We need an air filter regulator with a gauge for the small-machine builders who buy our fittings. Their shop air is wet and dirty, and its pressure wanders. The unit has to catch the water, stop dirt over 50 µm, and hold a pressure that the operator sets by hand between 0.15 and 0.9 MPa. A knocked machine mustn't change the setting, and turning it down must really lower the pressure, even when nothing is drawing air. Supply goes up to 1.0 MPa, proof is 1.5 MPa, and it's 0 to 60 °C around the machines. At 0.7 MPa supply, set to 0.6, I want 1,200 L/min of free air with no more than 0.1 MPa of drop.

It goes in G3/8 pipe, with at most 80 mm between the pipe faces and 230 mm of height. Our stock gauge has a 52 mm case and an R1/4 back stud, and customers want it on the front or the back. The unit hangs in its pipes, or on our usual bracket: a 2 mm plate with a hole for an M30 × 1.5 thread, seated 25 mm above the pipe axis. Aim for 400 g with the gauge. It should hold 40 cm³ of water, show the level, empty itself when the air goes off, and also let people drain it under pressure. Cleaning means no tools and no more than 20 N of thumb force, but it mustn't come apart by accident.

We'll make 100,000 a year, and I'd like it to cost us about €12 complete, gauge included. We're an air-fittings maker: final assembly is by hand at simple benches, and we have no oven for treating plastics.

**Design reasoning**

**What the air asks for**

The supply sets the strength: 1.0 MPa at work and 1.5 MPa at proof on everything upstream of the valve. The flow sets the passages. The hard part is the drop of 0.1 MPa, because a regulator only opens when its outlet pressure falls. The €12 has to cover a bought gauge, so most pieces must leave their tool nearly finished.

**One column between the pipes**

Side by side, the filter's Ø63 mm bowl mount and the regulator's Ø42 mm body would take 105 mm, over the 80 mm allowed. I stack them in one body instead: bowl and filter below, valve at pipe level, diaphragm and spring above. The pipe faces are 72 mm apart and the height is 200 mm.

The two G1/4 tappings are one hole drilled across the outlet, 15 mm off the axis. The gauge goes in either end and a plug in the other.

**Getting the water out first**

Inlet air drops through a pocket round the valve and passes 16 vanes set at 45°, which spin it so that drops fly to the bowl wall. It then crosses a sintered bronze tube, Ø28 × 32 mm, with 40 µm pores. A baffle under the element shelters the collected water. Below its rim the bowl holds about 47 cm³ (41.5 mm mean bore × 37 mm, less 3 cm³ for the rounded floor and the drain).

**Force balance at the diaphragm**

A piston would be simpler than a diaphragm, but its seal friction would make the setting stick. The diaphragm is NBR backed with fabric, with an effective diameter of about 25.5 mm, or 511 mm². At 0.9 MPa it pushes with 460 N, and the return spring adds 30 N. The main spring has 3 mm wire and 61 N/mm. Over 9 mm of travel it reaches 560 N, so 0.9 MPa leaves margin. Its plain shear stress is 750 MPa at full travel, with about 2 mm left before it goes solid.

The seat is Ø12 to 13 mm. Unbalanced, a 0.1 MPa change of supply would push on it with 12 N and shift the setting by 0.024 MPa. I therefore give the poppet a tail that works as a Ø12 mm piston with outlet air beneath it. The remaining push is about 1 N, or 0.002 MPa.

**Buying back the drop**

An opening of 0.75 mm gives 28 mm² at the seat. The poppet must move 0.95 mm for it, because the rubber is first pressed in by 0.2 mm. The two springs together then lose 0.95 × 64 = 61 N, which is 0.12 MPa of drop and too much. So the pressure under the diaphragm is taken through a small tube whose tip stands 2 mm into the outlet stream. I estimate its suction at 0.03 MPa near full flow, which brings the drop to about 0.09 MPa.

**Setting, locking and letting down**

A plain screw through the cover would carry the knob up and down with the setting. I hold the screw axially by a collar and let a hexagonal nut travel inside the bonnet. The thread is left-handed, so clockwise means more pressure. Full load needs about 1.2 N m: 560 N × (0.8 mm for the thread + 1.3 mm for the collar).

Because the knob stays at one height, it can lock. Pushed down, its 24 teeth enter 24 on the bonnet; lifted 3 mm, they part. Finding a gap turns the screw by 7.5° at most, or 0.003 MPa. The knob is Ø27.8 mm over its ribs, so the M30 mounting ring passes over it when a bracket is fitted.

To let pressure down, the diaphragm lifts its hollow hub off the stem, and air leaves through a 2 mm hole.

**A bowl that people open**

The bowl must be clear. A metal bowl with a sight glass adds weight, a seal and cost. Among tough clear plastics polycarbonate is cheap, but we can't anneal it, and with its moulding stress left in, the solvents that reach a bowl would crack it. I take clear polyamide 12, which stands most of them but costs more. Lugs on the bowl would put sharp corners in it, so I split the job. A plain bowl holds the air, and a glass-filled nylon guard with windows carries the load and catches large fragments.

Polyamide 12 swells. In the seal bore I reckon with 0.31 mm from water (0.6%) and 0.14 mm from warming to 60 °C, 0.45 mm together. With 0.2 mm of play the bowl would jam, so it has 0.6 mm. Its O-ring is squeezed by 0.35 mm, which leaves 0.15 mm when the guard sits 0.2 mm off centre.

On the Ø52.2 mm seal the air pushes with 2.1 kN at work and 3.2 kN at proof. Four bayonet lugs share about 98 mm², so they bear 22 and 33 MPa. The corner under them has a 1 mm radius, and the body's lip is bevelled by 0.8 mm to clear it. A 0.6 mm radius would leave more bearing area, but I estimate a tenth more stress in the corner. The 2.8 mm bowl wall sees about 8 MPa of hoop stress at work and 12 MPa at proof; bending adds to that at the flange. The plastic yields near 60 MPa at 20 °C, and lower when it's warm and wet. A red latch stands in a notch of the body and blocks the 45° turn. Pressing it takes about 15 N.

**A drain that works both ways**

A light spring lifts a pin off its seat when pressure is gone. Rising pressure pushes the pin shut, and its tail then stands 1.5 mm out at the bottom. Pushing it up takes about 20 N at 0.6 MPa and 33 N at 1.0 MPa, on a 6.5 mm seal circle. A G1/8 nipple can pipe the water away instead, but it covers the pin.

**How the pieces are made**

At 100,000 a year, tools pay for themselves.

- **Body:** die-cast A380 aluminium with drafted pockets, then bored, tapped and powder coated with the threads masked.
- **Bonnet and guard:** moulded in PA6-GF30. A die-cast bonnet would need its threads cut afterwards.
- **Bowl:** moulded in clear polyamide 12 from the middle of its floor, where the drain hole is then drilled.
- **Knob, rings, thrust washer, feedback tube, stem, air guide, baffle, latch and the drain's plastic pieces:** moulded in acetal, threads included.
- **Diaphragm:** compression-moulded on its preformed fabric.
- **Element and springs:** sintered from bronze shot; coiled from wire, with the main spring's ends ground.
- **Screw, nut and hub:** cold-headed, which wastes little metal. The spring plate is stamped.
- **Poppet:** turned aluminium, because its rubber face is moulded on hot.
- **Bought:** gauge, plug, O-rings and retaining clips.

**Building it at a bench**

Nearly everything goes in along one axis. From below go the valve, return spring, air guide, element and baffle. From above go the feedback tube, the staked diaphragm set, slip ring and main spring, then the bonnet with its screw and nut. The mounting ring and knob follow. The latch snaps into the guard; bowl and drain join it, and the set twists into the body. Plug, gauge and label come last.

**Check against the brief**

- **0.15 to 0.9 MPa:** met by calculation; the range takes 107 to 490 N, and the spring gives 12 to 560 N. How far the friction of the O-rings on poppet and stem shifts the pressure when the supply wanders is to be tested.
- **Setting holds, pressure can be let down:** toothed lock and relieving hub provided; to be tested.
- **1,200 L/min at 0.1 MPa drop:** to be tested. I estimate 1,480 L/min, give or take 15%.
- **Water and 50 µm dirt:** vanes and 40 µm pores provided; to be tested.
- **1.0 MPa, 1.5 MPa proof, 0 to 60 °C:** to be tested, with burst and pulse tests on warm bowls and guards.
- **Pipe faces within 80 mm:** met, 72 mm.
- **Height within 230 mm:** met, 204.5 mm with the knob up and the drain pin down.
- **Pipes, gauge and bracket:** met. G3/8, G1/4 front and back, M30 × 1.5 with its shoulder at 25 mm. A bracket that reaches more than 37 mm from the axis must leave on the side away from the gauge.
- **400 g:** missed. I estimate 520 g, of which the gauge is about 81 g. A porous plastic element would save only about 50 g of the 120 g too much, so I ask the buyer: will 520 g do?
- **40 cm³, level visible:** met, about 47 cm³. The guard hides the lowest 10 mm.
- **Draining:** both ways provided; to be tested. The pin needs about 0.1 MPa to shut, so a weak supply may blow through it.
- **No tools, 20 N:** about 15 N calculated; to be tested, also with a warm, soaked bowl.
- **No accidental opening:** missed. The guard can't turn until the latch is pressed, but then it can turn under pressure.
- **100,000 a year at €12:** not costed. Moulded threads, headed metal pieces and the single casting serve it.

The weak spots are still open. The bowl keeps its moulding stress, so solvents must stay away from it. Polyamide 12 stands most of those that reach it all the same, but alcohol can crack it and must be kept out of the air. The label must say so, and bowls under pressure have to be tried with the usual compressor oils and cleaners. The latch doesn't sense pressure, so the line must be vented before the bowl is turned. The bayonet itself must block the turn while the bowl is under pressure. Its lugs could drop behind a step, so that the bowl has to be pushed up before it turns. The step's height, the room for that lift above guard and bowl, and the latch's hold have to be worked out. The 2 mm relief hole is slow on a large tank; I still have to work out how slow, and whether the hole must grow.

The model that follows doesn't have this step yet. Next:

1. Give the bayonet its step, and repeat the sums for the lugs. Release waits for this and for all the tests above, including the warm burst and pulse tests.
2. Settle the weight with the buyer. Release waits for the answer too.
3. Cost the pieces, the gauge and the bench time against the €12, before tools are ordered.

design.py (build123d, millimetres) builds the pieces and their assembly, and ends with product, the parts list, where each made piece names the folder of its shop programs. Its other words: bodies: what moves as one, the first standing still; joins: how the copies of a body hold; joints: a tree, each at 0 in the pose drawn; stops: copies that meet at the end of a range; couples: gears, screws, belts and cables; followers: pushed along until they touch; springs: their two ends; order: each copy with the way it comes from, and how far; show: about six seconds of the product at work; stands: false if it is held, hung or bolted down; mounted: what a wall, door or bench holds; set: formed after fitting; bends: pressed aside as the other moves; limbs: a latch, tab or flap that bends as part of its piece; yearly: how many are made in a year; spec: the ratings, loads, sizes and flows of such a product; turn: leaves its place by turning. Part 1 of 2:

FILE: design.py
"""Compressed-air filter regulator with gauge: G3/8, 0.15 to 0.9 MPa, inlet at -x."""
from collections import namedtuple
from math import radians, tan

from build123d import *


DRAFT, DEEP_DRAFT, CAST_DRAFT = 0.6, 0.7, 2  # degrees: on mouldings, inside bowl and guard, on die cores
TAPER, DEEP_TAPER, CAST_TAPER = (2 * tan(radians(a)) for a in (DRAFT, DEEP_DRAFT, CAST_DRAFT))  # of a diameter, over 1 mm
PLAY = 0.3  # between mouldings
FINE = 1.5  # pitch of the large metric threads

# Body; heights from the axis of the ports
PORT_Z, PORT_SPAN = 137.5, 72
BLOCK, BLOCK_R = 27, 0.8
PANEL_X, PANEL = 30.5, (4.5, 18)  # shallow panels on the blocks' sides
BODY_D, BODY_TOP = 42, 25
SKIRT_D, SKIRT_TOP, SKIRT_END = 63, -12.5, -32.5
PORT_D, PORT_DRILL, PORT_MOUTH = 16.66, 15, 17  # ISO 228 G3/8
SPOT_D, SPOT_DEEP = 23, 0.3  # ISO 1179-1 seat for a fitting's seal
TAP_D, TAP_DRILL, TAP_MOUTH = 13.16, 11.8, 14  # gauge tappings, ISO 228 G1/4
GAUGE_X, TAP_SPAN, TAP_BOSS = 15, 46, 22
PIPE_PITCH, PIPE_DEPTH = 1.337, 13
PORT_DRILLED, WAY_D = (18.5, 16.2), 8  # the inlet opens into the pocket; a way joins throat and outlet
FEEDBACK_D, FEEDBACK_X = 3.5, 9.5  # reamed for the tube that leads outlet air under the diaphragm
BONNET_THREAD, BONNET_CORE, BONNET_DEPTH = 36, 34.4, 10.5  # M36 x 1.5
BONNET_SEAT, BONNET_SUNK = 37.5, 1.5  # the bonnet is tightened down on this step
LEDGE, CHAMBER_D, CHAMBER_FLOOR = 10.6, 30, 7.5  # under the diaphragm
STOP_D, STOP_TOP, STEM_BORE = 11, 8.5, 7  # stops the diaphragm and guides the stem
CHAMBER = [(CHAMBER_D, LEDGE), (CHAMBER_D - 1, CHAMBER_FLOOR, 1), (STOP_D + 1, CHAMBER_FLOOR, 0.8), (STOP_D, STOP_TOP)]
THROAT, THROAT_TOP, SEAT, SEAT_D = 12, 1.9, -8.5, 13
STEM_LEAD = [(8, 3.1), (STEM_BORE, 4.8)]  # leads the stem's O-ring into its bore
VALVE_D, VALVE_ROOF, STROKE = 20.5, -7.5, 1.5
BOSS_D, BOSS_END, GUIDE_THREAD, GUIDE_DEPTH = 26, -22.5, 22, 10.5  # M22 x 1.5 for the air guide
CEILING, RECESS_H = -15.5, 4.5  # over the bowl
POCKET_D, POCKET_LOW, POCKET_TOP = 36.5, -10, 5  # inlet air round the valve
SEAL_BORE, SEAL_MOUTH, SEAL_LEAD = 52.2, 53.4, 2
LIP_D, LIP_H, LIP_EDGE = 54.6, 4, 0.8  # the edge clears the radius under the lugs
LEAD_W, LEAD_H = 1, 1.7  # 30 degree lead-ins on lips and lugs
GROOVE_D, GROOVE_W, TWIST = 59, 6.5, 45  # bayonet
LUG_D, LUG_R, WIDE_LUG, NARROW_LUG = 58.6, 1, (-5.5, 17), (-3.7, 14.5)  # their sides, from the front and from the outlet
LIP_TOP = SKIRT_END + LIP_H
GROOVE_TOP = LIP_TOP + GROOVE_W
LABEL_H, LABEL_T, LABEL_R = 9.5, 0.2, 0.8
LABEL_Z, LABEL_ARC, LABEL_AT = 114.5, 60, 27

# Diaphragm and valve
RUBBER_D, RUBBER_T, ROLL_D, ROLL_R, SQUEEZE = 34, 1.1, 25.5, 1.5, 0.2
PLY_D, PLY_T = 33, 0.3  # fabric on the diaphragm's dry side
RIM_BEAD_D, RIM_BEAD_H = 32, 1  # hooks the diaphragm behind the slip ring's lip
RELIEF_LIFT, STOP_RIB_D, STOP_RIB_T = 1, 19.8, 2.2  # six ribs in the bonnet stop the spring plate
WASHER_T = 1  # slip ring and thrust washer
HUB_D, HUB_SHOULDER, HUB_FLANGE, HUB_T = 6, 8, 14, 1.5  # the shoulder carries the plate and sets the squeeze
HUB_HEAD, HUB_HEAD_T, HUB_HOLLOW = 8, 0.8, 4.4  # its hollow tail is rolled over the plate
RELIEF_D, RELIEF_SEAT = 2, 3
PLATE_D, PLATE_T, PLATE_H, PLATE_R = 22, 0.8, 3, 1.6
STEM_D, STEM_SEAL = 3.6, 13.9
SOCKET_D, SOCKET_L, TAIL_BORE = 3.5, 4.5, 4.5  # through the poppet
BARB_D, BARB_W, STEM_SLIT = 4.2, 2, 1.2  # the stem snaps in; its slit leads outlet air under the poppet
SMALL_RING, STEM_GROOVE = (4, 1.5), (4.3, 2)  # greased, and squeezed 10%
POPPET_D, POPPET_T, FACE_T = 15, 2.5, 1.2
NOSE_D, NOSE_H, TAIL_D, TAIL_L = 5, 3, 11.8, 7.5  # the tail is a piston that balances the seat
TAIL_RING, TAIL_GROOVE, TAIL_SEAL, TAIL_CHAMFER = (9, 1.5), (9.5, 2), -7.5, 0.3  # greased, and squeezed 15%
TUBE_D, TUBE_BORE, TUBE_L = FEEDBACK_D + 0.1, 2, 5.5  # the flow past the feedback tube's tip draws the valve further open
TUBE_HEAD, TUBE_HEAD_T, TUBE_LEAD = 5, 0.8, 0.5
TAIL_END = -POPPET_T - TAIL_L
RUBBER_Z = PORT_Z + LEDGE + RUBBER_T - SQUEEZE
CLAMP_Z = RUBBER_Z + RUBBER_T - SQUEEZE
POPPET_Z = PORT_Z + SEAT + SQUEEZE - FACE_T
STEM_Z = POPPET_Z + NOSE_H
STEM_L = RUBBER_Z - HUB_T - STEM_Z

# Setting head; the bonnet's heights are from the top of the body
HEAD_Z = PORT_Z + BODY_TOP
MOUNT_THREAD, MOUNT_H = 30, 10  # M30 x 1.5 for a bracket or panel
RING_D, RING_H = 37.5, 7
NOTCHES, NOTCH_W, NOTCH_DEEP, NOTCH_FROM = 12, 4.5, 0.9, 2
KNOB_Z, KNOB_D, KNOB_H, KNOB_R = 173, 27, 27, 3
RIBS, RIB_D, RIB_W, RIB_SPAN = 12, 27.8, 4.3, (2, 21.5)
KNOB_BORE, KNOB_ROOF = 24, 2
BEAD_D, BEAD_Z, LIFT = 22.9, 1.5, 3
TEETH, TOOTH_T, TOOTH_POINT, CROWN_BORE, CROWN_H = 24, 1, 0.9, 17.4, 3  # the knob's lock
TOWER_D, TOWER_TOP, ROOF = 22.6, 28, 24.5
FINGER_W, FINGER_SLIT, FINGER_SWING = 5.5, 1.2, 3
FINGER_TIP, FINGER_ROOT, FINGER_Y, FINGER_BACK = 11.5, 23.5, 10.8, 9.6
CATCH_D, NUB_D, NUB_TOP, NUB_SLOPE = 23.7, 23.5, 1.6, 55
BONNET_FOOT, BONNET_SCREWED = CLAMP_Z + RIM_BEAD_H + WASHER_T - HEAD_Z, 8.2
SPANNER_W, SPANNER_DEEP = 4, 2.3  # notches for a pin spanner
SCREW_D, SCREW_PITCH, SCREW_TIP, TRAVEL = 8, 1.25, 6.5, 9  # M8 left-hand
COLLAR_D, COLLAR_T, JOURNAL_D = 15, 1.5, 10
COLLAR = [(COLLAR_D - 0.6, -COLLAR_T), (COLLAR_D, 0.3 - COLLAR_T), (COLLAR_D, -0.3), (COLLAR_D - 0.6, 0), (JOURNAL_D, 0)]
SQUARE, SQUARE_L, SQUARE_BOSS = 7, 7.5, 11.5
NUT_AF, NUT_D, NUT_T = 17, 19, 2.5
NUT_BOSS, NUT_H, NUT_RECESS = 10.5, 9.5, (8.3, 1.5)
STOP_CLIP, DRAIN_CLIP = (4, 9, 0.7), (2.3, 6, 0.6)  # DIN 6799: groove, outside, thickness
SCREW_Z = HEAD_Z + ROOF - WASHER_T
NUT_Z = SCREW_Z - COLLAR_T
JOURNAL_L = HEAD_Z + TOWER_TOP - SCREW_Z - PLAY
CLIP_AT, CLIP_GROOVE = COLLAR_T + NUT_H + TRAVEL, 0.8
SCREW_L = CLIP_AT + 3.5

# Filter; the air guide's heights are from the body's boss
GUIDE_Z, GUIDE_D, GUIDE_L = PORT_Z + BOSS_END, 31, 24
SPIGOT_L, SPIGOT_BORE, GUIDE_WALL = 8, 17.2, 2.5
CUP_D, CUP_BORE, CUP_SEAL, CUP_FLOOR = 14.4, 12, 1.5, -9  # takes the poppet's tail, in a straight bore, and its spring
VANES, VANE_D, VANE_H, VANE_T = 16, 42.6, 3, 1.5  # at 45 degrees
VANE_SECTION = [(s * (VANE_H + t) / 2, (s - 1) * VANE_H / 2) for s in (-1, 1) for t in (VANE_T, -VANE_T)]
POST_D, POST_PITCH, POST_SCREWED = 8, 1.25, 18  # M8 for the baffle
POST_CORE, POST_END, POST_AF = 4.3, -37, 9  # a socket on its hexagon tightens the guide
ELEMENT_Z, ELEMENT_D, ELEMENT_BORE, ELEMENT_L = 61, 28, 20, 32  # bore; its 40 micron pores aren't drawn
BAFFLE_D, BAFFLE_DROP, BAFFLE_T = 38, 6, 2
BAFFLE_STEM, BAFFLE_H = 13, 33

# Guard, latch and bowl; heights from the guard's underside
GUARD_Z, GUARD_D, GUARD_WALL, GUARD_R = 8, 54.2, 2.4, 9
GUARD_H = PORT_Z + GROOVE_TOP - PLAY - GUARD_Z
WINDOW_ANGLES = range(45, 360, 90)
WINDOW_W, WINDOW_L, WINDOW_PITCH = 6.5, 28.5, 38.5
WINDOW_DEEP, WINDOW_BEVEL = 1.6, 46  # bevelled to leave the mould's splits
FRAME_W, FRAME_L, FRAME_R, FRAME_Z, FRAME_FLOOR = 11.5, 72.5, 4, 53.5, 25.2
BAND_ZS, BAND_W, BAND_H, BAND_ARC = (21.5, FRAME_Z), 1.5, 0.3, 70
LATCH_Y, LATCH_Z, LATCH_TILT = -28.2, 77, 4  # the centre of its round end
LATCH_W, LATCH_T, LATCH_STEP = 11, 1.5, 17
DIMPLE_D, DIMPLE_AT = 8, 11
NEST_W, NEST_TILT, NEST_SLOPE = 15, 10, 25
LATCH_L, LATCH_ROOT, LATCH_SWING, LATCH_LEAD = 24, 1, 5, (0.6, 1)
RAIL_W, RAIL = 1.5, [(0, 9.5), (3.5, 10), (2.6, 18.5), (0.8, 18.6)]  # behind the latch
FOOT_W, FOOT_L, FOOT_Y, FOOT_T, WEB_W = 5.4, 5, 3.1, 0.8, 2  # the latch's T-foot slides down into the guard
BOWL_D, BOWL_WALL, BOWL_R, SUMP_R = 49, 2.8, 12.5, 9.7
BOWL_FLOOR, BOWL_UNDER, NECK_END = 10, 5.6, 5
NECK_D, NECK_BORE, GLAND_D, GLAND = 15.5, 12.2, 16, 1.15
FLANGE_D, FLANGE_SLOPE, FLANGE_R, RIM_H = 53, 40, 2, 6.5  # the bowl hangs in a conical seat of the guard
KEY_R, KEY_L, KEY_AT = 1.5, 4.5, -30  # two keys, under the wide lugs, turn the bowl with the guard
BOWL_RING, BOWL_GROOVE, BOWL_SEAL = (48, 2), (48.9, 2.65), GUARD_H + 4  # greased, and squeezed 18%
BOWL_PLAY = 0.6  # in the seal bore, for swelling

# Drain, open without pressure; the seat's heights are from the bowl's floor
HEX_AF, HEX_H = 13, GUARD_Z - PLAY
HOSE_D, HOSE_PITCH, HOSE_DEPTH = 9.73, 0.907, 8.5  # ISO 228 G1/8 for a hose nipple
DRAIN_THREAD, DRAIN_PITCH, DRAIN_L, DRAIN_SCREWED = 12, 1, 9, 6  # M12 x 1
DRAIN_FLANGE, DRAIN_AF, DRAIN_TOP, DRAIN_RING = 18, 18, 2, (12, 1.5)
DRAIN_BORE, DRAIN_WALL, DRAIN_LIFT = 6, 1.2, 1.5
DRAIN_STOP = -7.4  # the clip works in a notch, clear of the nipple
WATER_D, WATER_W, WATER_TOP = 8.6, 2.2, -2  # four ways lead water round spring and clip
CHEEK = (10, 2, 1.8)  # two cheeks on the bowl's floor keep the seat from turning
PIN_D, PIN_HEAD, PIN_COLLAR, PIN_NECK, PIN_PILOT, PIN_GROOVE = 3.2, 10, 5, 3, 1.5, (4.1, 2)
FITTING_H = GUARD_Z + NECK_END
DRAIN_Z = GUARD_Z + BOWL_FLOOR
PIN_Z = DRAIN_Z + DRAIN_TOP + DRAIN_LIFT

# Bought gauge and plug, from the faces of their tappings
GAUGE_D, GAUGE_FRONT, BEZEL_L, SIGHT_D = 53, 40, 9, 46.5
CASE_D, CASE_BACK, CASE_RIM, GAUGE_SHEET = 52, 14, 38.5, 0.5
DIAL_Z, SCALE_R, SWEEP = 32, 15.5, 270
POINTER_Z, POINTER_L, POINTER_TAIL, REST = 33.5, 20.5, 11.5, 125
DIAL_SCREWS, REST_PIN_R = [(-3.5, -13), (3.5, -13)], 17
STUD_L, STUD_OUT, GAUGE_SQUARE, GAUGE_HOLE = 10.5, 2.5, 14, 3
PLUG_L, PLUG_KEY = 10, 7  # DIN 906 R1/4

Spring = namedtuple("Spring", "wire outside coils free low high")
SPRINGS = {  # coiled with closed ends; the main spring's are ground flat
    "Main spring": Spring(3, 17.2, 4.75, 31.5, CLAMP_Z + PLATE_T, NUT_Z - NUT_T),  # 560 N at full travel; 0.9 MPa takes 500 N
    "Return spring": Spring(1.1, 10.6, 5, 22, GUIDE_Z + CUP_FLOOR, POPPET_Z + TAIL_END),  # 30 N
    "Drain spring": Spring(0.35, 5, 6, 10.5, DRAIN_Z + DRAIN_STOP + DRAIN_WALL, PIN_Z - PIN_NECK),  # shuts near 0.1 MPa, opens near 0.03
}
CUT = Mode.SUBTRACT


def turned(*corners, arc=360, mode=Mode.ADD):
    """Revolves a half section about z; a corner is (diameter, z) or (diameter, z, radius). An arc is centred on +x."""
    with BuildSketch(Plane.XZ.rotated((0, 0, -arc / 2))) as half:
        Polygon(*[(d / 2, z) for d, z, *_ in corners], align=None)
        for d, z, radius in (c for c in corners if len(c) == 3):
            fillet(half.vertices().sort_by_distance((d / 2, z))[0], radius)
    return revolve(half.sketch, Axis.Z, arc, mode=mode)


def tube(outside, bore, low, high, **how):
    return turned((bore, low), (outside, low), (outside, high), (bore, high), **how)


def around(feature, count, start=0, mode=Mode.ADD):
    with PolarLocations(0, count, start):
        add(feature, mode=mode)


def guard_d(z):
    return GUARD_D - TAPER * (GUARD_H - z)


def deep_d(z, top):
    """The diameter at z of a wall inside the guard that measures top at the guard's rim."""
    return top - DEEP_TAPER * (GUARD_H - z)


def seat_z(d):
    """The height at which the bowl's seat in the guard measures d."""
    return GUARD_H - (FLANGE_D - d) / 2 * tan(radians(FLANGE_SLOPE))


PORT_FACES = [Plane((s * PORT_SPAN / 2, 0, 0), z_dir=(s, 0, 0)) for s in (-1, 1)]
PORT_SEATS = [face.offset(-SPOT_DEEP) for face in PORT_FACES]
TAP_FACES = [Plane((GAUGE_X, s * TAP_SPAN / 2, 0), x_dir=(1, 0, 0), z_dir=(0, s, 0)) for s in (-1, 1)]
LATCH_BACK = Plane.XZ.rotated((-LATCH_TILT, 0, 0))
LATCH_AT = Pos(0, LATCH_Y, LATCH_Z)


def body_outside():
    with BuildPart() as body:
        with BuildSketch(Plane.YZ):  # port blocks, drafted from the parting at y = 0
            Trapezoid(BLOCK, BLOCK / 2, 89, rotation=90, align=(Align.CENTER, Align.MIN))
            mirror(about=Plane.YZ)
        extrude(amount=PORT_SPAN / 2, both=True)
        fillet([e for e in body.edges() if abs(e.center().Y) > 1], BLOCK_R)
        with BuildSketch(Plane.XZ.offset(BLOCK / 2), Plane.XZ.offset(-BLOCK / 2)):
            with GridLocations(2 * PANEL_X, 0, 2, 1):
                RectangleRounded(*PANEL, 1)
        extrude(amount=0.3, both=True, mode=CUT)
        with BuildSketch(Plane.XZ):  # gauge bosses, on webs down to the skirt
            with Locations((GAUGE_X, 0)):
                Circle(TAP_BOSS / 2)
                Trapezoid(TAP_BOSS, 1 - SKIRT_TOP, 70, rotation=180, align=(Align.CENTER, Align.MIN))
        extrude(amount=TAP_SPAN / 2, both=True, taper=1)
        turned((0, SKIRT_END), (SKIRT_D, SKIRT_END), (SKIRT_D, SKIRT_TOP, 1), (BODY_D, SKIRT_TOP + 0.5, 1), (BODY_D, BODY_TOP, 0.6), (0, BODY_TOP))
    return body.part


def lug_outline(gap=0):
    """The bayonet's two wide and two narrow lugs, as they stand in their entries."""
    with BuildSketch() as outline:
        for angle, (left, right) in ((-90, WIDE_LUG), (0, NARROW_LUG)):
            with PolarLocations(SKIRT_D / 4, 2, angle), Locations((0, (left + right) / 2)):
                Rectangle(SKIRT_D / 2, right - left + 2 * gap)
        Circle(LUG_D / 2 + gap, mode=Mode.INTERSECT)
    return outline.sketch


def body_pockets():
    """Cored from below: the air pocket round the valve, and the bayonet's entries. The front one also takes the latch."""
    with BuildPart() as pockets:
        with BuildSketch(Plane.XY.offset(SKIRT_END)):
            add(lug_outline(PLAY))
        extrude(amount=LIP_H + 1, taper=CAST_DRAFT)
        for z, gap in ((SKIRT_END, LEAD_W), (SKIRT_END + LEAD_H, 0)):  # flared mouths
            with BuildSketch(Plane.XY.offset(z)):
                add(lug_outline(gap))
        loft()
        tube(LIP_D - 4, 0, SKIRT_END, 0, mode=CUT)
        rise = CAST_TAPER * (POCKET_TOP - CEILING)
        turned((BOSS_D, CEILING), (POCKET_D, CEILING), (POCKET_D - rise, POCKET_TOP, 1.5), (BOSS_D + rise, POCKET_TOP, 1.5))
        with BuildSketch(Plane.XZ) as bridge:  # the outlet side stays shallow, under the outlet and the tappings
            Polygon((5.5, POCKET_LOW), (BODY_D, POCKET_LOW), (BODY_D, LEDGE), (4.5, LEDGE), align=None)
            fillet(bridge.vertices(), 1.5)
        extrude(amount=BODY_D, both=True, mode=CUT)
        with BuildSketch(Plane.XY.offset(CEILING)):  # lightens the port blocks and the gauge bosses
            Rectangle(SKIRT_D, BLOCK - 5)
            Circle(SEAL_BORE / 2 - 1, mode=Mode.INTERSECT)
            Circle((BOSS_D + POCKET_D) / 4, mode=CUT)
        extrude(amount=RECESS_H, taper=CAST_DRAFT)
        with BuildSketch(Pos(GAUGE_X, 0, CEILING)):
            with GridLocations(0, BLOCK + 2, 1, 2):
                Circle(4)
        extrude(amount=RECESS_H + 0.5, taper=CAST_DRAFT)
    return pockets.part


def pipe_port(thread, drill, mouth, drilled):
    return turned((0, 0), (mouth, 0), (thread, (thread - mouth) / 2), (thread, -PIPE_DEPTH), (drill, -PIPE_DEPTH),
                  (drill, -drilled), (0, -drilled - 0.3 * drill), mode=Mode.PRIVATE)


def make_body():
    with BuildPart() as body:
        add(body_outside())
        # bayonet, bowl seal, valve chamber, seat and throat
        turned((0, SKIRT_END), (LIP_D + 2 * LEAD_W, SKIRT_END), (LIP_D, SKIRT_END + LEAD_H), (LIP_D, LIP_TOP - LIP_EDGE),
               (LIP_D + 2 * LIP_EDGE, LIP_TOP), (GROOVE_D, LIP_TOP), (GROOVE_D, GROOVE_TOP),
               (SEAL_MOUTH, GROOVE_TOP), (SEAL_BORE, GROOVE_TOP + SEAL_LEAD), (SEAL_BORE, CEILING), (BOSS_D, CEILING), (BOSS_D - 0.6, BOSS_END),
               (GUIDE_THREAD, BOSS_END), (GUIDE_THREAD, BOSS_END + GUIDE_DEPTH), (VALVE_D, BOSS_END + GUIDE_DEPTH), (VALVE_D, VALVE_ROOF),
               (SEAT_D + 1, VALVE_ROOF), (SEAT_D, SEAT), (THROAT, SEAT), (THROAT, THROAT_TOP), *STEM_LEAD, (0, STOP_TOP), mode=CUT)
        add(body_pockets(), mode=CUT)
        # bonnet seat and thread, diaphragm ledge, chamber, stop and stem guide
        turned((0, BODY_TOP), (BONNET_SEAT, BODY_TOP), (BONNET_SEAT, BODY_TOP - BONNET_SUNK), (BONNET_THREAD, BODY_TOP - BONNET_SUNK),
               (BONNET_THREAD, BODY_TOP - BONNET_DEPTH), (BONNET_CORE, BODY_TOP - BONNET_DEPTH),
               (BONNET_CORE, LEDGE), *CHAMBER, (STEM_BORE, STOP_TOP), (STEM_BORE, 0), (0, 0), mode=CUT)
        with Locations(*PORT_FACES):
            Hole(SPOT_D / 2, SPOT_DEEP)
        for seat, drilled in zip(PORT_SEATS, PORT_DRILLED):
            add(seat * pipe_port(PORT_D, PORT_DRILL, PORT_MOUTH, drilled), mode=CUT)
        with Locations(PORT_FACES[1]):
            Hole(WAY_D / 2, PORT_SPAN / 2)
        for face in TAP_FACES:  # drilled right through, across the outlet
            add(face * pipe_port(TAP_D, TAP_DRILL, TAP_MOUTH, TAP_SPAN / 2), mode=CUT)
        with Locations((FEEDBACK_X, 0, CHAMBER_FLOOR)):
            Hole(FEEDBACK_D / 2, CHAMBER_FLOOR)
    return body.part


def make_feedback_tube():
    with BuildPart() as part:
        turned((TUBE_BORE, -TUBE_L), (TUBE_D - TUBE_LEAD, -TUBE_L), (TUBE_D, TUBE_LEAD - TUBE_L), (TUBE_D, 0), (TUBE_BORE, 0))
        tube(TUBE_HEAD, TUBE_BORE, 0, TUBE_HEAD_T)
    return part.part


def make_label():
    with BuildPart() as label:
        tube(SKIRT_D + 2 * LABEL_T, SKIRT_D, -LABEL_H / 2, LABEL_H / 2, arc=LABEL_ARC)
        fillet(label.edges().sort_by(SortBy.LENGTH)[:4], LABEL_R)
    return label.part


def bonnet_room():
    shoulder, stop = MOUNT_H - 3, CLAMP_Z + PLATE_H + RELIEF_LIFT - HEAD_Z
    with BuildPart() as room:
        turned((0, BONNET_FOOT), (CHAMBER_D, BONNET_FOOT), (CHAMBER_D - PLAY, -4, 1.5), (MOUNT_THREAD - 6, -2), (MOUNT_THREAD - 6.5, shoulder, 1),
               (JOURNAL_D + PLAY, shoulder), (JOURNAL_D + PLAY, TOWER_TOP), (0, TOWER_TOP))
        with BuildSketch(Plane.XY.offset(shoulder)):  # keys the nut
            fillet(RegularPolygon(NUT_AF / 2 + 0.4, 6, major_radius=False).vertices(), 2.4)
        extrude(amount=ROOF - shoulder, taper=DRAFT)
        fillet(room.faces().filter_by(Plane.XY).sort_by(Axis.Z)[-2].outer_wire().edges(), 0.8)
        with BuildSketch(Plane.XY.offset(shoulder)):  # lets the fingers bend beside the nut
            Rectangle(FINGER_W + FINGER_SLIT, 2 * FINGER_BACK)
        extrude(amount=FINGER_ROOT - shoulder, taper=DRAFT)
        with BuildSketch(Plane.XY.offset(stop)):  # ribs over the spring plate's rim
            with PolarLocations(STOP_RIB_D / 2, 6, 30):
                Rectangle(CHAMBER_D / 4, STOP_RIB_T, align=(Align.MIN, Align.CENTER))
        extrude(amount=shoulder - stop, taper=-DRAFT, mode=CUT)
    return room.part


def lock_tooth(outside, height):
    """A tooth of the knob's lock, standing on z = 0; its point finds the way between the others."""
    root = TOOTH_T + TAPER * height
    with BuildPart() as tooth:
        with BuildSketch(Plane.YZ.offset(CROWN_BORE / 2)):
            Polygon((0, 0), (root / 2, 0), (TOOTH_T / 2, height - TOOTH_POINT), (0, height), align=None)
            mirror(about=Plane.YZ)
        extrude(amount=(outside - CROWN_BORE) / 2)
    return tooth.part


def make_bonnet():
    bead, flange = KNOB_Z + BEAD_Z - HEAD_Z, BONNET_SEAT - PLAY
    catch, nub = bead + LIFT, bead + LIFT / 2
    with BuildPart() as bonnet:
        turned((0, BONNET_FOOT), (RUBBER_D, BONNET_FOOT), (RUBBER_D, -BONNET_SCREWED - 1), (BONNET_THREAD, -BONNET_SCREWED),
               (BONNET_THREAD, -BONNET_SUNK), (flange, -BONNET_SUNK), (flange, 0), (MOUNT_THREAD, 0), (MOUNT_THREAD, MOUNT_H - 1),
               (MOUNT_THREAD - 2, MOUNT_H), (TOWER_D, MOUNT_H), (TOWER_D, TOWER_TOP), (0, TOWER_TOP))
        add(bonnet_room(), mode=CUT)
        with BuildSketch():
            with PolarLocations(MOUNT_THREAD / 2 + PLAY, 4):
                Rectangle(SPANNER_W, SPANNER_W, align=(Align.MIN, Align.CENTER))
        extrude(amount=-SPANNER_DEEP, mode=CUT)
        around(Pos(0, 0, TOWER_TOP) * lock_tooth(TOWER_D - PLAY, CROWN_H), TEETH, 180 / TEETH)
        # two spring fingers: their nubs click the knob up or down, their square barbs keep it on, their slits are the vent
        faces, hanging = [Rot(Z=a) * Pos(0, -FINGER_Y, FINGER_ROOT) * Rot(X=90) for a in (0, 180)], (Align.CENTER, Align.MAX)
        with BuildSketch(*faces):
            Rectangle(FINGER_W + FINGER_SLIT, FINGER_ROOT - catch - 0.5, align=hanging)
        extrude(amount=3, mode=CUT)
        barbs = turned((2 * FINGER_Y - PLAY, catch + 0.2), (CATCH_D, catch + 0.2), (CATCH_D, catch + 0.8),
                       (2 * FINGER_Y - PLAY, catch + 4), mode=Mode.PRIVATE)
        add(barbs & Box(FINGER_W + FINGER_SLIT, KNOB_D, 2 * TOWER_TOP, mode=Mode.PRIVATE))
        with BuildSketch(*faces):
            RectangleRounded(FINGER_W + 2 * FINGER_SLIT, FINGER_ROOT - MOUNT_H, 0.5, align=hanging)
            Rectangle(FINGER_W, FINGER_ROOT - FINGER_TIP, align=hanging, mode=CUT)
        extrude(amount=3, both=True, mode=CUT)
        with BuildSketch(*[face * Pos(0, nub - FINGER_ROOT, NUB_D / 2 - FINGER_Y) for face in faces]):
            Circle(NUB_TOP / 2)
        extrude(amount=-0.7, taper=-NUB_SLOPE)
    return bonnet.part


def make_mounting_ring():
    with BuildPart() as ring:
        turned((MOUNT_THREAD, 0), (RING_D, 0), (RING_D - TAPER * RING_H, RING_H, 0.8), (MOUNT_THREAD, RING_H))
        with BuildSketch(Plane.XY.offset(RING_H)):
            with PolarLocations(RING_D / 2, NOTCHES):
                Rectangle(2 * NOTCH_DEEP, NOTCH_W)
        extrude(amount=NOTCH_FROM - RING_H, taper=1, mode=CUT)
    return ring.part


def make_knob():
    (low, high), roof, boss = RIB_SPAN, KNOB_H - KNOB_ROOF, HEAD_Z + TOWER_TOP - KNOB_Z
    with BuildPart() as knob:
        turned((KNOB_BORE + 0.2, 0), (KNOB_D - 0.4, 0, 0.6), (KNOB_D, low), (KNOB_D - TAPER * KNOB_H, KNOB_H, KNOB_R), (0, KNOB_H), (0, roof),
               (BEAD_D - 0.2, roof, 1), (BEAD_D, boss), (KNOB_BORE - TAPER * boss, boss - 1),
               (KNOB_BORE, BEAD_Z + 0.2), (BEAD_D, BEAD_Z + 0.2), (BEAD_D, BEAD_Z - 0.2), (KNOB_BORE, BEAD_Z - 1.1))
        with BuildSketch(Plane.XY.offset(low)):  # grip ribs
            with PolarLocations(RIB_D / 2, RIBS):
                Rectangle(RIB_D - KNOB_BORE - 0.2, RIB_W)
            Circle(RIB_D / 2, mode=Mode.INTERSECT)
        extrude(amount=high - low, taper=DRAFT)
        around(Pos(0, 0, roof) * Rot(X=180) * lock_tooth(KNOB_BORE, roof - boss - PLAY), TEETH)
        with BuildSketch(Plane.XY.offset(roof)):
            RectangleRounded(SQUARE_BOSS, SQUARE_BOSS, 2)
        extrude(amount=boss - roof, taper=DRAFT)
        with BuildSketch(Plane.XY.offset(boss)):
            Rectangle(SQUARE + PLAY, SQUARE + PLAY)
        extrude(amount=roof - boss, taper=DRAFT, mode=CUT)
    return knob.part


def make_adjusting_screw():
    with BuildPart() as screw:
        turned((0, -SCREW_L), (SCREW_TIP, -SCREW_L), (SCREW_TIP, -CLIP_AT), (SCREW_D, -CLIP_AT), (SCREW_D, -COLLAR_T),
               *COLLAR, (JOURNAL_D, JOURNAL_L), (0, JOURNAL_L))
        tube(SCREW_D, STOP_CLIP[0], -CLIP_AT - CLIP_GROOVE, -CLIP_AT, mode=CUT)
        with BuildSketch(Plane.XY.offset(JOURNAL_L)):
            Rectangle(SQUARE, SQUARE)
        extrude(amount=SQUARE_L)
    return screw.part


def make_adjusting_nut():
    with BuildPart() as nut:
        with BuildSketch():
            RegularPolygon(NUT_AF / 2, 6, major_radius=False)
            Circle(NUT_D / 2, mode=Mode.INTERSECT)
        extrude(amount=-NUT_T)
        turned((0, -NUT_H), (NUT_BOSS, -NUT_H, 0.5), (NUT_BOSS, 0), (0, 0))
        CounterBoreHole(SCREW_D / 2, NUT_RECESS[0] / 2, NUT_RECESS[1])
    return nut.part


def make_thrust_washer():
    with BuildPart() as washer:
        tube(COLLAR_D, JOURNAL_D + PLAY, 0, WASHER_T)
    return washer.part


def make_slip_ring():
    with BuildPart() as ring:
        turned((CHAMBER_D, 0, 0.5), (RIM_BEAD_D, 0), (RIM_BEAD_D, RIM_BEAD_H), (CHAMBER_D, RIM_BEAD_H))  # the lip
        tube(RUBBER_D, CHAMBER_D, RIM_BEAD_H, RIM_BEAD_H + WASHER_T)
    return ring.part


def make_spring(name):
    wire, outside, _, _, low, high = SPRINGS[name]
    with BuildPart() as spring:
        tube(outside, outside - 2 * wire, 0, high - low)
    return spring.part


def diaphragm_bead(skin):
    """The rolling bead between plate and rim, up to skin above its underside."""
    return Pos(0, 0, -0.5) * Torus(ROLL_D / 2, ROLL_R + skin, mode=Mode.PRIVATE)


def diaphragm_layer(outside, low):
    """The diaphragm's web, from low above its underside to its top."""
    with BuildPart() as layer:
        tube(outside, HUB_SHOULDER, low, RUBBER_T)
        add(diaphragm_bead(RUBBER_T))
        add(diaphragm_bead(low), mode=CUT)
        split(bisect_by=Plane.XY.offset(low))
    return layer.part


def make_diaphragm_fabric():
    return diaphragm_layer(PLY_D, RUBBER_T - PLY_T)


def make_diaphragm():
    with BuildPart() as diaphragm:
        add(diaphragm_layer(RUBBER_D, 0))
        tube(RUBBER_D, CHAMBER_D, -RUBBER_T, 0)  # sealing rim
        tube(RUBBER_D, RIM_BEAD_D, RUBBER_T, RUBBER_T + RIM_BEAD_H + SQUEEZE)
        add(make_diaphragm_fabric(), mode=CUT)
    return diaphragm.part


def make_spring_plate():
    inside = PLATE_D - 2 * PLATE_T
    with BuildPart() as plate:
        turned((HUB_D + 0.1, 0), (PLATE_D, 0, PLATE_R + PLATE_T), (PLATE_D, PLATE_H), (inside, PLATE_H), (inside, PLATE_T, PLATE_R), (HUB_D + 0.1, PLATE_T))
    return plate.part


def make_relief_hub():
    step = RUBBER_T - SQUEEZE
    grip = step + PLATE_T
    with BuildPart() as hub:
        turned((RELIEF_SEAT, -HUB_T), (HUB_FLANGE, -HUB_T), (HUB_FLANGE, 0), (HUB_SHOULDER, 0), (HUB_SHOULDER, step), (HUB_D, step), (HUB_D, grip),
               (HUB_HEAD, grip), (HUB_HEAD, grip + HUB_HEAD_T, 0.5), (HUB_HOLLOW, grip + HUB_HEAD_T, 0.5), (HUB_HOLLOW, grip),
               (RELIEF_D, grip), (RELIEF_D, (RELIEF_SEAT - RELIEF_D) / 2 - HUB_T))
    return hub.part


def make_stem():
    (groove, width), pin, catch, tip = STEM_GROOVE, SOCKET_D - 0.2, -SOCKET_L - 0.1, STEM_L + (RELIEF_SEAT - RELIEF_D) / 2
    foot = catch - 2
    with BuildPart() as stem:
        turned((0, foot), (pin - 0.2, foot), (BARB_D, catch - 0.5), (BARB_D, catch), (0, catch))
        Box(BARB_W, NOSE_D, STEM_L, mode=Mode.INTERSECT)
        turned((0, foot), (pin, foot), (pin, 0), (NOSE_D, 0), (NOSE_D, 1), (STEM_D, 1.5), (STEM_D, STEM_L - (STEM_D - RELIEF_SEAT) / 2),
               (RELIEF_D, tip), (0, tip))
        with Locations((0, 0, 2.5)):
            Box(STEM_BORE, STEM_SLIT, STEM_L, align=(Align.CENTER, Align.CENTER, Align.MAX), mode=CUT)
        tube(STEM_BORE - 0.2, 0, STEM_SEAL - width / 2 - 1, STEM_SEAL + width / 2 + 1)
        tube(STEM_BORE, groove, STEM_SEAL - width / 2, STEM_SEAL + width / 2, mode=CUT)
    return stem.part


def make_poppet():
    groove, width = TAIL_GROOVE
    with BuildPart() as poppet:
        tube(POPPET_D, 0, -POPPET_T, 0)
        tube(TAIL_D, 0, TAIL_END, 0)
        chamfer(poppet.edges().sort_by(Axis.Z)[0], TAIL_CHAMFER)
        tube(POPPET_D, groove, TAIL_SEAL - width / 2, TAIL_SEAL + width / 2, mode=CUT)
        tube(NOSE_D, 0, 0, NOSE_H)
        with Locations(-Plane.XY.offset(TAIL_END)):
            CounterBoreHole(SOCKET_D / 2, TAIL_BORE / 2, NOSE_H - SOCKET_L - TAIL_END)
    return poppet.part


def make_poppet_face():
    with BuildPart() as face:
        tube(POPPET_D, NOSE_D, 0, FACE_T)
    return face.part


def make_air_guide():
    seat, foot = ELEMENT_Z + ELEMENT_L - GUIDE_Z, GUIDE_D - TAPER * GUIDE_L
    bore, web = foot - 2 * GUIDE_WALL, CUP_FLOOR - 2
    with BuildPart() as part:
        turned((SPIGOT_BORE + PLAY, SPIGOT_L), (GUIDE_THREAD, SPIGOT_L), (GUIDE_THREAD, 0), (GUIDE_D, 0), (GUIDE_D, -VANE_H), (foot, -GUIDE_L),
               (ELEMENT_D + PLAY, -GUIDE_L), (ELEMENT_D + 0.2, seat), (bore, seat), (bore + TAPER * seat, -GUIDE_WALL, 1),
               (SPIGOT_BORE + PLAY, -GUIDE_WALL), (SPIGOT_BORE, 0))
        with BuildSketch():  # spokes carry cup and post; clean air rises between them
            with PolarLocations((CUP_D + SPIGOT_BORE) / 4, 4):
                Rectangle((SPIGOT_BORE - CUP_D) / 2 + 1, 1.8)
        extrude(amount=2.2, both=True, taper=DRAFT)
        turned((POST_CORE, POST_END), (POST_D, POST_END), (POST_D, POST_END + POST_SCREWED), (POST_D + 0.2, web), (CUP_D - PLAY, web),
               (CUP_D, 0), (CUP_D - 0.2, SPIGOT_L), (CUP_BORE + 0.6, SPIGOT_L), (CUP_BORE, SPIGOT_L - 1), (CUP_BORE, CUP_SEAL),
               (CUP_BORE - 0.6, CUP_FLOOR), (0, CUP_FLOOR), (0, web), (POST_CORE - 0.6, web))
        with BuildSketch(Plane.XY.offset(web)):
            RegularPolygon(POST_AF / 2, 6, major_radius=False)
            Circle(POST_AF / 2 + 0.5, mode=Mode.INTERSECT)
            Circle(POST_CORE / 2, mode=CUT)
        extrude(amount=-6, taper=DRAFT)
        with BuildSketch(Plane.YZ.offset(GUIDE_D / 2 - 1), mode=Mode.PRIVATE) as vane:
            Polygon(*VANE_SECTION, align=None)
        around(extrude(vane.sketch, VANE_D, (1, 0, 0), mode=Mode.PRIVATE) & tube(VANE_D, 0, -VANE_H, 0, mode=Mode.PRIVATE), VANES)
    return part.part


def make_element():
    with BuildPart() as element:
        tube(ELEMENT_D, ELEMENT_BORE, 0, ELEMENT_L)
    return element.part


def make_baffle():
    floor, bore = BAFFLE_H - POST_SCREWED, BAFFLE_STEM - 2 * BAFFLE_T
    with BuildPart() as baffle:
        turned((bore, -BAFFLE_T), (ELEMENT_D - 1, -BAFFLE_T), (BAFFLE_D - 3, -BAFFLE_DROP), (BAFFLE_D, -BAFFLE_DROP), (BAFFLE_D, 1.3 - BAFFLE_DROP),
               (ELEMENT_D + 0.5, 0), (BAFFLE_STEM, 0, 1), (BAFFLE_STEM - TAPER * BAFFLE_H, BAFFLE_H), (POST_D, BAFFLE_H), (POST_D, floor), (0, floor),
               (0, floor - BAFFLE_T), (bore - TAPER * floor, floor - BAFFLE_T, 1))
        turned((ELEMENT_BORE - 3.2, 0), (ELEMENT_BORE - 0.2, 0), (ELEMENT_BORE - 0.6, 2), (ELEMENT_BORE - 2.8, 2))  # centres the element
    return baffle.part


def bowl_keys(gap=0):
    with BuildPart() as keys:
        with BuildSketch(Plane.XY.offset(GUARD_H)):
            with PolarLocations(BOWL_D / 2 - 0.2, 2, KEY_AT):
                Circle(KEY_R + gap)
        extrude(amount=-KEY_L - 2 * gap, taper=DRAFT)
    return keys.part


def make_bowl():
    inside, land, rim, gland = BOWL_D - 2 * BOWL_WALL, SEAL_BORE - BOWL_PLAY, GUARD_H + RIM_H, BOWL_FLOOR - GLAND
    (long, wide, high), (root, width) = CHEEK, BOWL_GROOVE
    with BuildPart() as bowl:
        turned((NECK_BORE, NECK_END), (NECK_D + 1, NECK_END), (NECK_D + 3, BOWL_UNDER), (deep_d(BOWL_UNDER, BOWL_D), BOWL_UNDER, BOWL_R),
               (BOWL_D, seat_z(BOWL_D), FLANGE_R), (FLANGE_D, GUARD_H), (land, GUARD_H + SEAL_LEAD), (land - 0.1, rim, 0.4),
               (deep_d(rim, inside), rim), (deep_d(BOWL_FLOOR, inside), BOWL_FLOOR, SUMP_R),
               (GLAND_D, BOWL_FLOOR), (GLAND_D, gland, 0.3), (NECK_BORE, gland))
        turned((FLANGE_D, BOWL_SEAL - width / 2), (root, BOWL_SEAL - width / 2, 0.4), (root, BOWL_SEAL + width / 2, 0.4),
               (FLANGE_D, BOWL_SEAL + width / 2), mode=CUT)
        with BuildSketch(Plane.XY.offset(BOWL_FLOOR)):
            with GridLocations(0, DRAIN_AF + PLAY + wide, 1, 2):
                SlotOverall(long + wide, wide)
        extrude(amount=high, taper=DEEP_DRAFT)
        add(bowl_keys())
    return bowl.part


def guard_room():
    inside = GUARD_D - 2 * GUARD_WALL
    with BuildPart() as room:
        turned((0, 0), (NECK_D + PLAY, 0), (NECK_D + 0.5, GUARD_WALL), (deep_d(GUARD_WALL, inside), GUARD_WALL, GUARD_R - GUARD_WALL),
               (inside, seat_z(inside), FLANGE_R - 0.6), (FLANGE_D, GUARD_H), (0, GUARD_H))
        add(bowl_keys(PLAY / 2))
        with BuildSketch(LATCH_AT * Pos(0, FOOT_Y, LATCH_ROOT - FOOT_L)):  # a shallow channel for the latch's foot
            RectangleRounded(FOOT_W + 4, 5, 2, align=(Align.CENTER, Align.MIN))
        extrude(amount=GUARD_H - LATCH_Z + FOOT_L, taper=-DRAFT)
    return room.part


def make_guard():
    inside, lip = GUARD_D - 2 * GUARD_WALL, PORT_Z + LIP_TOP - GUARD_Z
    with BuildPart() as guard:
        turned((0, 0), (guard_d(0), 0, GUARD_R), (GUARD_D, GUARD_H), (0, GUARD_H))
        for z in BAND_ZS:  # beads across the front and the back
            around(tube(guard_d(z) + 2 * BAND_H, inside, z - BAND_W / 2, z + BAND_W / 2, arc=BAND_ARC, mode=Mode.PRIVATE), 2, 90)
        collar = turned((inside, lip - 2), (guard_d(lip) - 0.1, lip - 2), (guard_d(lip), lip, LUG_R), (GROOVE_D, lip),
                        (GROOVE_D, GUARD_H - LEAD_H), (GROOVE_D - 2 * LEAD_W, GUARD_H), (inside, GUARD_H), mode=Mode.PRIVATE)
        add(collar & extrude(Rot(Z=TWIST) * lug_outline(), PORT_Z, mode=Mode.PRIVATE))  # bayonet lugs
        with BuildSketch(Plane.XY.offset(lip)):  # ribs in the wide entries end the turn
            add(lug_outline(PLAY / 2))
            add(lug_outline(), rotation=TWIST, mode=Mode.INTERSECT)
            Circle(GROOVE_D / 2 - 2 * PLAY, mode=Mode.INTERSECT)
            Rectangle(2 * WIDE_LUG[1] + 1, SKIRT_D, mode=Mode.INTERSECT)
        extrude(amount=1.5 - LIP_H)
        with BuildSketch(Plane(LATCH_AT * Rot(X=90 - NEST_TILT)).offset(0.6)):  # the nest round the latch
            SlotCenterPoint((0, LATCH_STEP / 2), (0, 0), NEST_W)
        extrude(amount=-5, taper=-NEST_SLOPE)
        add(guard_room(), mode=CUT)
        with BuildSketch(LATCH_AT * LATCH_BACK.location):
            add(latch_outline(PLAY))
        extrude(amount=5, dir=(0, -1, 0), mode=CUT)
        with BuildSketch(LATCH_AT * Plane.XZ.offset(1).location):  # room for the latch to bend, and the slot for its foot
            with Locations((0, LATCH_ROOT)):
                RectangleRounded(LATCH_W + 2 * PLAY, LATCH_L + PLAY - LATCH_ROOT, 0.7, align=(Align.CENTER, Align.MIN))
                Rectangle(WEB_W + PLAY, FOOT_L + PLAY, align=(Align.CENTER, Align.MAX))
        extrude(amount=-7, taper=DRAFT, mode=CUT)
        floors = [Plane(Rot(Z=a) * Pos(0, -FRAME_FLOOR, FRAME_Z) * Rot(X=90 + DEEP_DRAFT)) for a in WINDOW_ANGLES]
        with BuildSketch(*floors):
            RectangleRounded(FRAME_W, FRAME_L, FRAME_R)
        extrude(amount=2, taper=-WINDOW_BEVEL, mode=CUT)
        with BuildSketch(*[floor.offset(-WINDOW_DEEP) for floor in floors]):
            with GridLocations(0, WINDOW_PITCH, 1, 2):
                RectangleRounded(WINDOW_W, WINDOW_L, 1)
        extrude(amount=WINDOW_DEEP + 0.2, taper=-WINDOW_BEVEL, mode=CUT)
    return guard.part


def latch_outline(gap=0):
    with BuildSketch() as outline:
        Circle(LATCH_W / 2 + gap)
        Rectangle(LATCH_W + 2 * gap, LATCH_L + gap, align=(Align.CENTER, Align.MIN))
    return outline.sketch


def make_latch():
    tongue, (lead_w, lead_h), hanging = LATCH_T - 0.3, LATCH_LEAD, (Align.CENTER, Align.MIN, Align.MAX)
    with BuildPart() as latch:
        extrude(LATCH_BACK * latch_outline(), LATCH_T, (0, -1, 0))
        with BuildSketch(LATCH_BACK.offset(tongue)):  # the tongue that stands in the skirt
            with Locations((0, LATCH_STEP)):
                Rectangle(LATCH_W, LATCH_L, align=(Align.CENTER, Align.MIN))
        extrude(amount=1, mode=CUT)
        with BuildSketch(LATCH_BACK.location * Pos(0, LATCH_L, tongue) * Plane.YZ.location):  # its lead-in under the skirt's lip
            Polygon((0, 0), (-lead_h, 0), (0, -lead_w), align=None)
        extrude(amount=LATCH_W, both=True, mode=CUT)
        with BuildSketch(LATCH_BACK.offset(LATCH_T)):
            with Locations((0, DIMPLE_AT)):
                Circle(DIMPLE_D / 2)
        extrude(amount=-0.4, taper=60, mode=CUT)
        with BuildSketch(*[Plane.YZ.offset(s * (LATCH_W - RAIL_W) / 2) for s in (-1, 1)]):
            Polygon(*RAIL, align=None)  # rails take a twist into the guard's slot, and land on the bowl when pressed
        extrude(amount=RAIL_W / 2, both=True)
        with Locations((0, -0.5, LATCH_ROOT)):  # the foot wedges on the guard's wall as the tongue snaps under its rim
            Box(WEB_W, FOOT_Y + 1, FOOT_L, align=hanging)
        with Locations((0, FOOT_Y, LATCH_ROOT)):
            Box(FOOT_W, FOOT_T, FOOT_L, align=hanging)
    return latch.part


def drain_seat_room():
    floor = DRAIN_STOP + DRAIN_WALL
    return turned((0, floor), (DRAIN_BORE - PLAY, floor), (DRAIN_BORE, DRAIN_TOP - 1.1), (DRAIN_BORE + 2.2, DRAIN_TOP), (0, DRAIN_TOP), mode=Mode.PRIVATE)


def make_drain_seat():
    with BuildPart() as seat:
        with BuildSketch():
            RegularPolygon(DRAIN_AF / 2, 6, major_radius=False)
        extrude(amount=DRAIN_TOP)
        tube(DRAIN_THREAD, PIN_D + PLAY, -DRAIN_L, 0)
        add(drain_seat_room(), mode=CUT)
        with BuildSketch(Plane.XY.offset(-DRAIN_L)):
            with PolarLocations(0, 2, angular_range=180):
                Rectangle(DRAIN_THREAD, WATER_W)
            Circle(WATER_D / 2, mode=Mode.INTERSECT)
        extrude(amount=DRAIN_L + WATER_TOP, taper=DRAFT, mode=CUT)
        with BuildSketch(Plane.XY.offset(DRAIN_STOP)):
            Rectangle(DRAIN_THREAD, DRAIN_CLIP[1] + 2 * PLAY)
        extrude(amount=-DRAIN_L, taper=-DRAFT, mode=CUT)
    return seat.part


def make_drain_pin():
    (groove, width), clip, pilot = PIN_GROOVE, DRAIN_Z + DRAIN_STOP - PIN_Z, -PIN_NECK - PIN_PILOT
    with BuildPart() as pin:  # when shut, its tail stands out of the fitting: pushed up, it drains the bowl under pressure
        turned((0, -PIN_Z), (PIN_D, -PIN_Z, 0.4), (PIN_D, pilot), (groove, pilot), (groove, -PIN_NECK), (PIN_COLLAR, -PIN_NECK),
               (PIN_COLLAR, -width), (groove, -width), (groove, 0), (PIN_HEAD, 0), (PIN_HEAD, 1.5), (0, 2))
        tube(PIN_D, DRAIN_CLIP[0], clip - DRAIN_CLIP[2] - 0.05, clip, mode=CUT)
    return pin.part


def make_drain_fitting():
    with BuildPart() as fitting:
        with BuildSketch(Plane.XY.offset(HEX_H)) as hexagon:
            RegularPolygon(HEX_AF / 2, 6, major_radius=False)
            fillet(hexagon.vertices(), 0.6)
        extrude(amount=-HEX_H, taper=DRAFT)
        tube(DRAIN_FLANGE, 0, HEX_H - DRAIN_WALL, HEX_H)  # keeps the guard on the bowl
        turned((0, HEX_H), (NECK_D, HEX_H), (NECK_D - 0.1, FITTING_H), (0, FITTING_H))
        with Locations((0, 0, FITTING_H)):
            CounterBoreHole(HOSE_D / 2, DRAIN_THREAD / 2, FITTING_H - HOSE_DEPTH)
    return fitting.part


def make_o_ring(bore, cord):
    with BuildPart() as ring:
        Torus((bore + cord) / 2, cord / 2)
    return ring.part


def make_clip(groove, outside, thickness):
    with BuildPart() as clip:
        with BuildSketch():
            Circle(outside / 2)
            Circle(groove / 2, mode=CUT)
            Rectangle(outside, 0.8 * groove, align=(Align.MIN, Align.CENTER), mode=CUT)
        extrude(amount=thickness)
    return clip.part


def make_plug():
    with BuildPart() as plug:
        tube(TAP_D, 0, -PLUG_L, 0)
        chamfer(plug.edges().filter_by(GeomType.CIRCLE), 0.8)
        with BuildSketch():
            RegularPolygon(PLUG_KEY / 2, 6, major_radius=False)
        extrude(amount=-PLUG_L / 2, mode=CUT)
    return plug.part


def make_gauge_socket():
    with BuildPart() as socket:
        tube(TAP_D, GAUGE_HOLE, -STUD_L, STUD_OUT)
        with BuildSketch(Plane.XY.offset(STUD_OUT)):
            RectangleRounded(GAUGE_SQUARE, GAUGE_SQUARE, 1)
        extrude(amount=CASE_BACK - STUD_OUT)
    return socket.part


def make_gauge_case():
    rim, bore, floor = CASE_RIM, CASE_D - 2 * GAUGE_SHEET, DIAL_Z - GAUGE_SHEET
    with BuildPart() as case:
        turned((0, CASE_BACK), (CASE_D, CASE_BACK, 1.5), (CASE_D, rim), (bore, rim), (bore, floor), (0, floor))
    return case.part


def make_gauge_bezel():
    back, under = GAUGE_FRONT - BEZEL_L, GAUGE_FRONT - GAUGE_SHEET
    with BuildPart() as bezel:
        turned((CASE_D, back), (GAUGE_D, back), (GAUGE_D, GAUGE_FRONT, 1.5), (SIGHT_D, GAUGE_FRONT), (SIGHT_D, under), (CASE_D, under, 1))
    return bezel.part


def make_gauge_window():
    rim, front = CASE_D - GAUGE_SHEET, GAUGE_FRONT - GAUGE_SHEET
    with BuildPart() as window:
        turned((0, CASE_RIM), (rim, CASE_RIM), (rim, front, 0.9), (0, front))
    return window.part

def make_gauge_dial():
    rim, start = CASE_D - 2 * GAUGE_SHEET, 90 - SWEEP / 2
    with BuildPart() as dial:
        with BuildSketch(Plane.XY.offset(DIAL_Z)):
            Circle(rim / 2)
            for count, length, width in ((51, 2, 0.2), (11, 3, 0.25), (6, 3, 0.6)):  # ticks at 0.02, 0.1 and 0.2 MPa
                with PolarLocations(SCALE_R + length / 2, count, start, SWEEP, endpoint=True):
                    Rectangle(length, width, mode=CUT)
        extrude(amount=-GAUGE_SHEET)
        around(tube(2 * SCALE_R + 0.2, 2 * SCALE_R - 0.2, DIAL_Z - GAUGE_SHEET, DIAL_Z, arc=SWEEP, mode=Mode.PRIVATE), 1, 90, CUT)
        tube(rim, rim - 2 * GAUGE_SHEET, DIAL_Z, CASE_RIM)
    return dial.part


def make_gauge_pointer():
    with BuildPart() as pointer:
        with BuildSketch(Plane.XY.offset(POINTER_Z).rotated((0, 0, REST))):
            Polygon((0, -POINTER_TAIL), (1.6, 1.5 - POINTER_TAIL), (0.9, 0), (0.25, POINTER_L), (0, POINTER_L), align=None)
            mirror(about=Plane.YZ)
            Circle(3)
        extrude(amount=GAUGE_SHEET)
        tube(2, 0, DIAL_Z, POINTER_Z)
    return pointer.part


def make_gauge_cap():
    with BuildPart() as cap:
        turned((0, 0), (4.6, 0), (4.6, 1, 0.6), (1, 1), (1, 0.6), (0, 0.6))
    return cap.part


def make_dial_screw():
    with BuildPart() as head:
        turned((0, 0), (3.4, 0), (3.4, 1.3, 1), (0, 1.3))
        with Locations(Pos(0, 0, 1.3), Pos(0, 0, 1.3) * Rot(0, 0, 90)):
            Box(1.8, 0.4, 1.2, mode=CUT)
    return head.part


def make_rest_pin():
    with BuildPart() as pin:
        turned((0, 0), (1, 0), (1, 3, 0.3), (0, 3))
    return pin.part


if __name__ == "__main__":
    def at(z, turn=0):
        return Location((0, 0, z), (0, 0, turn))

    gauge, spare = (at(PORT_Z) * face.location for face in TAP_FACES)
    dial_screw, small_ring = make_dial_screw(), make_o_ring(*SMALL_RING)
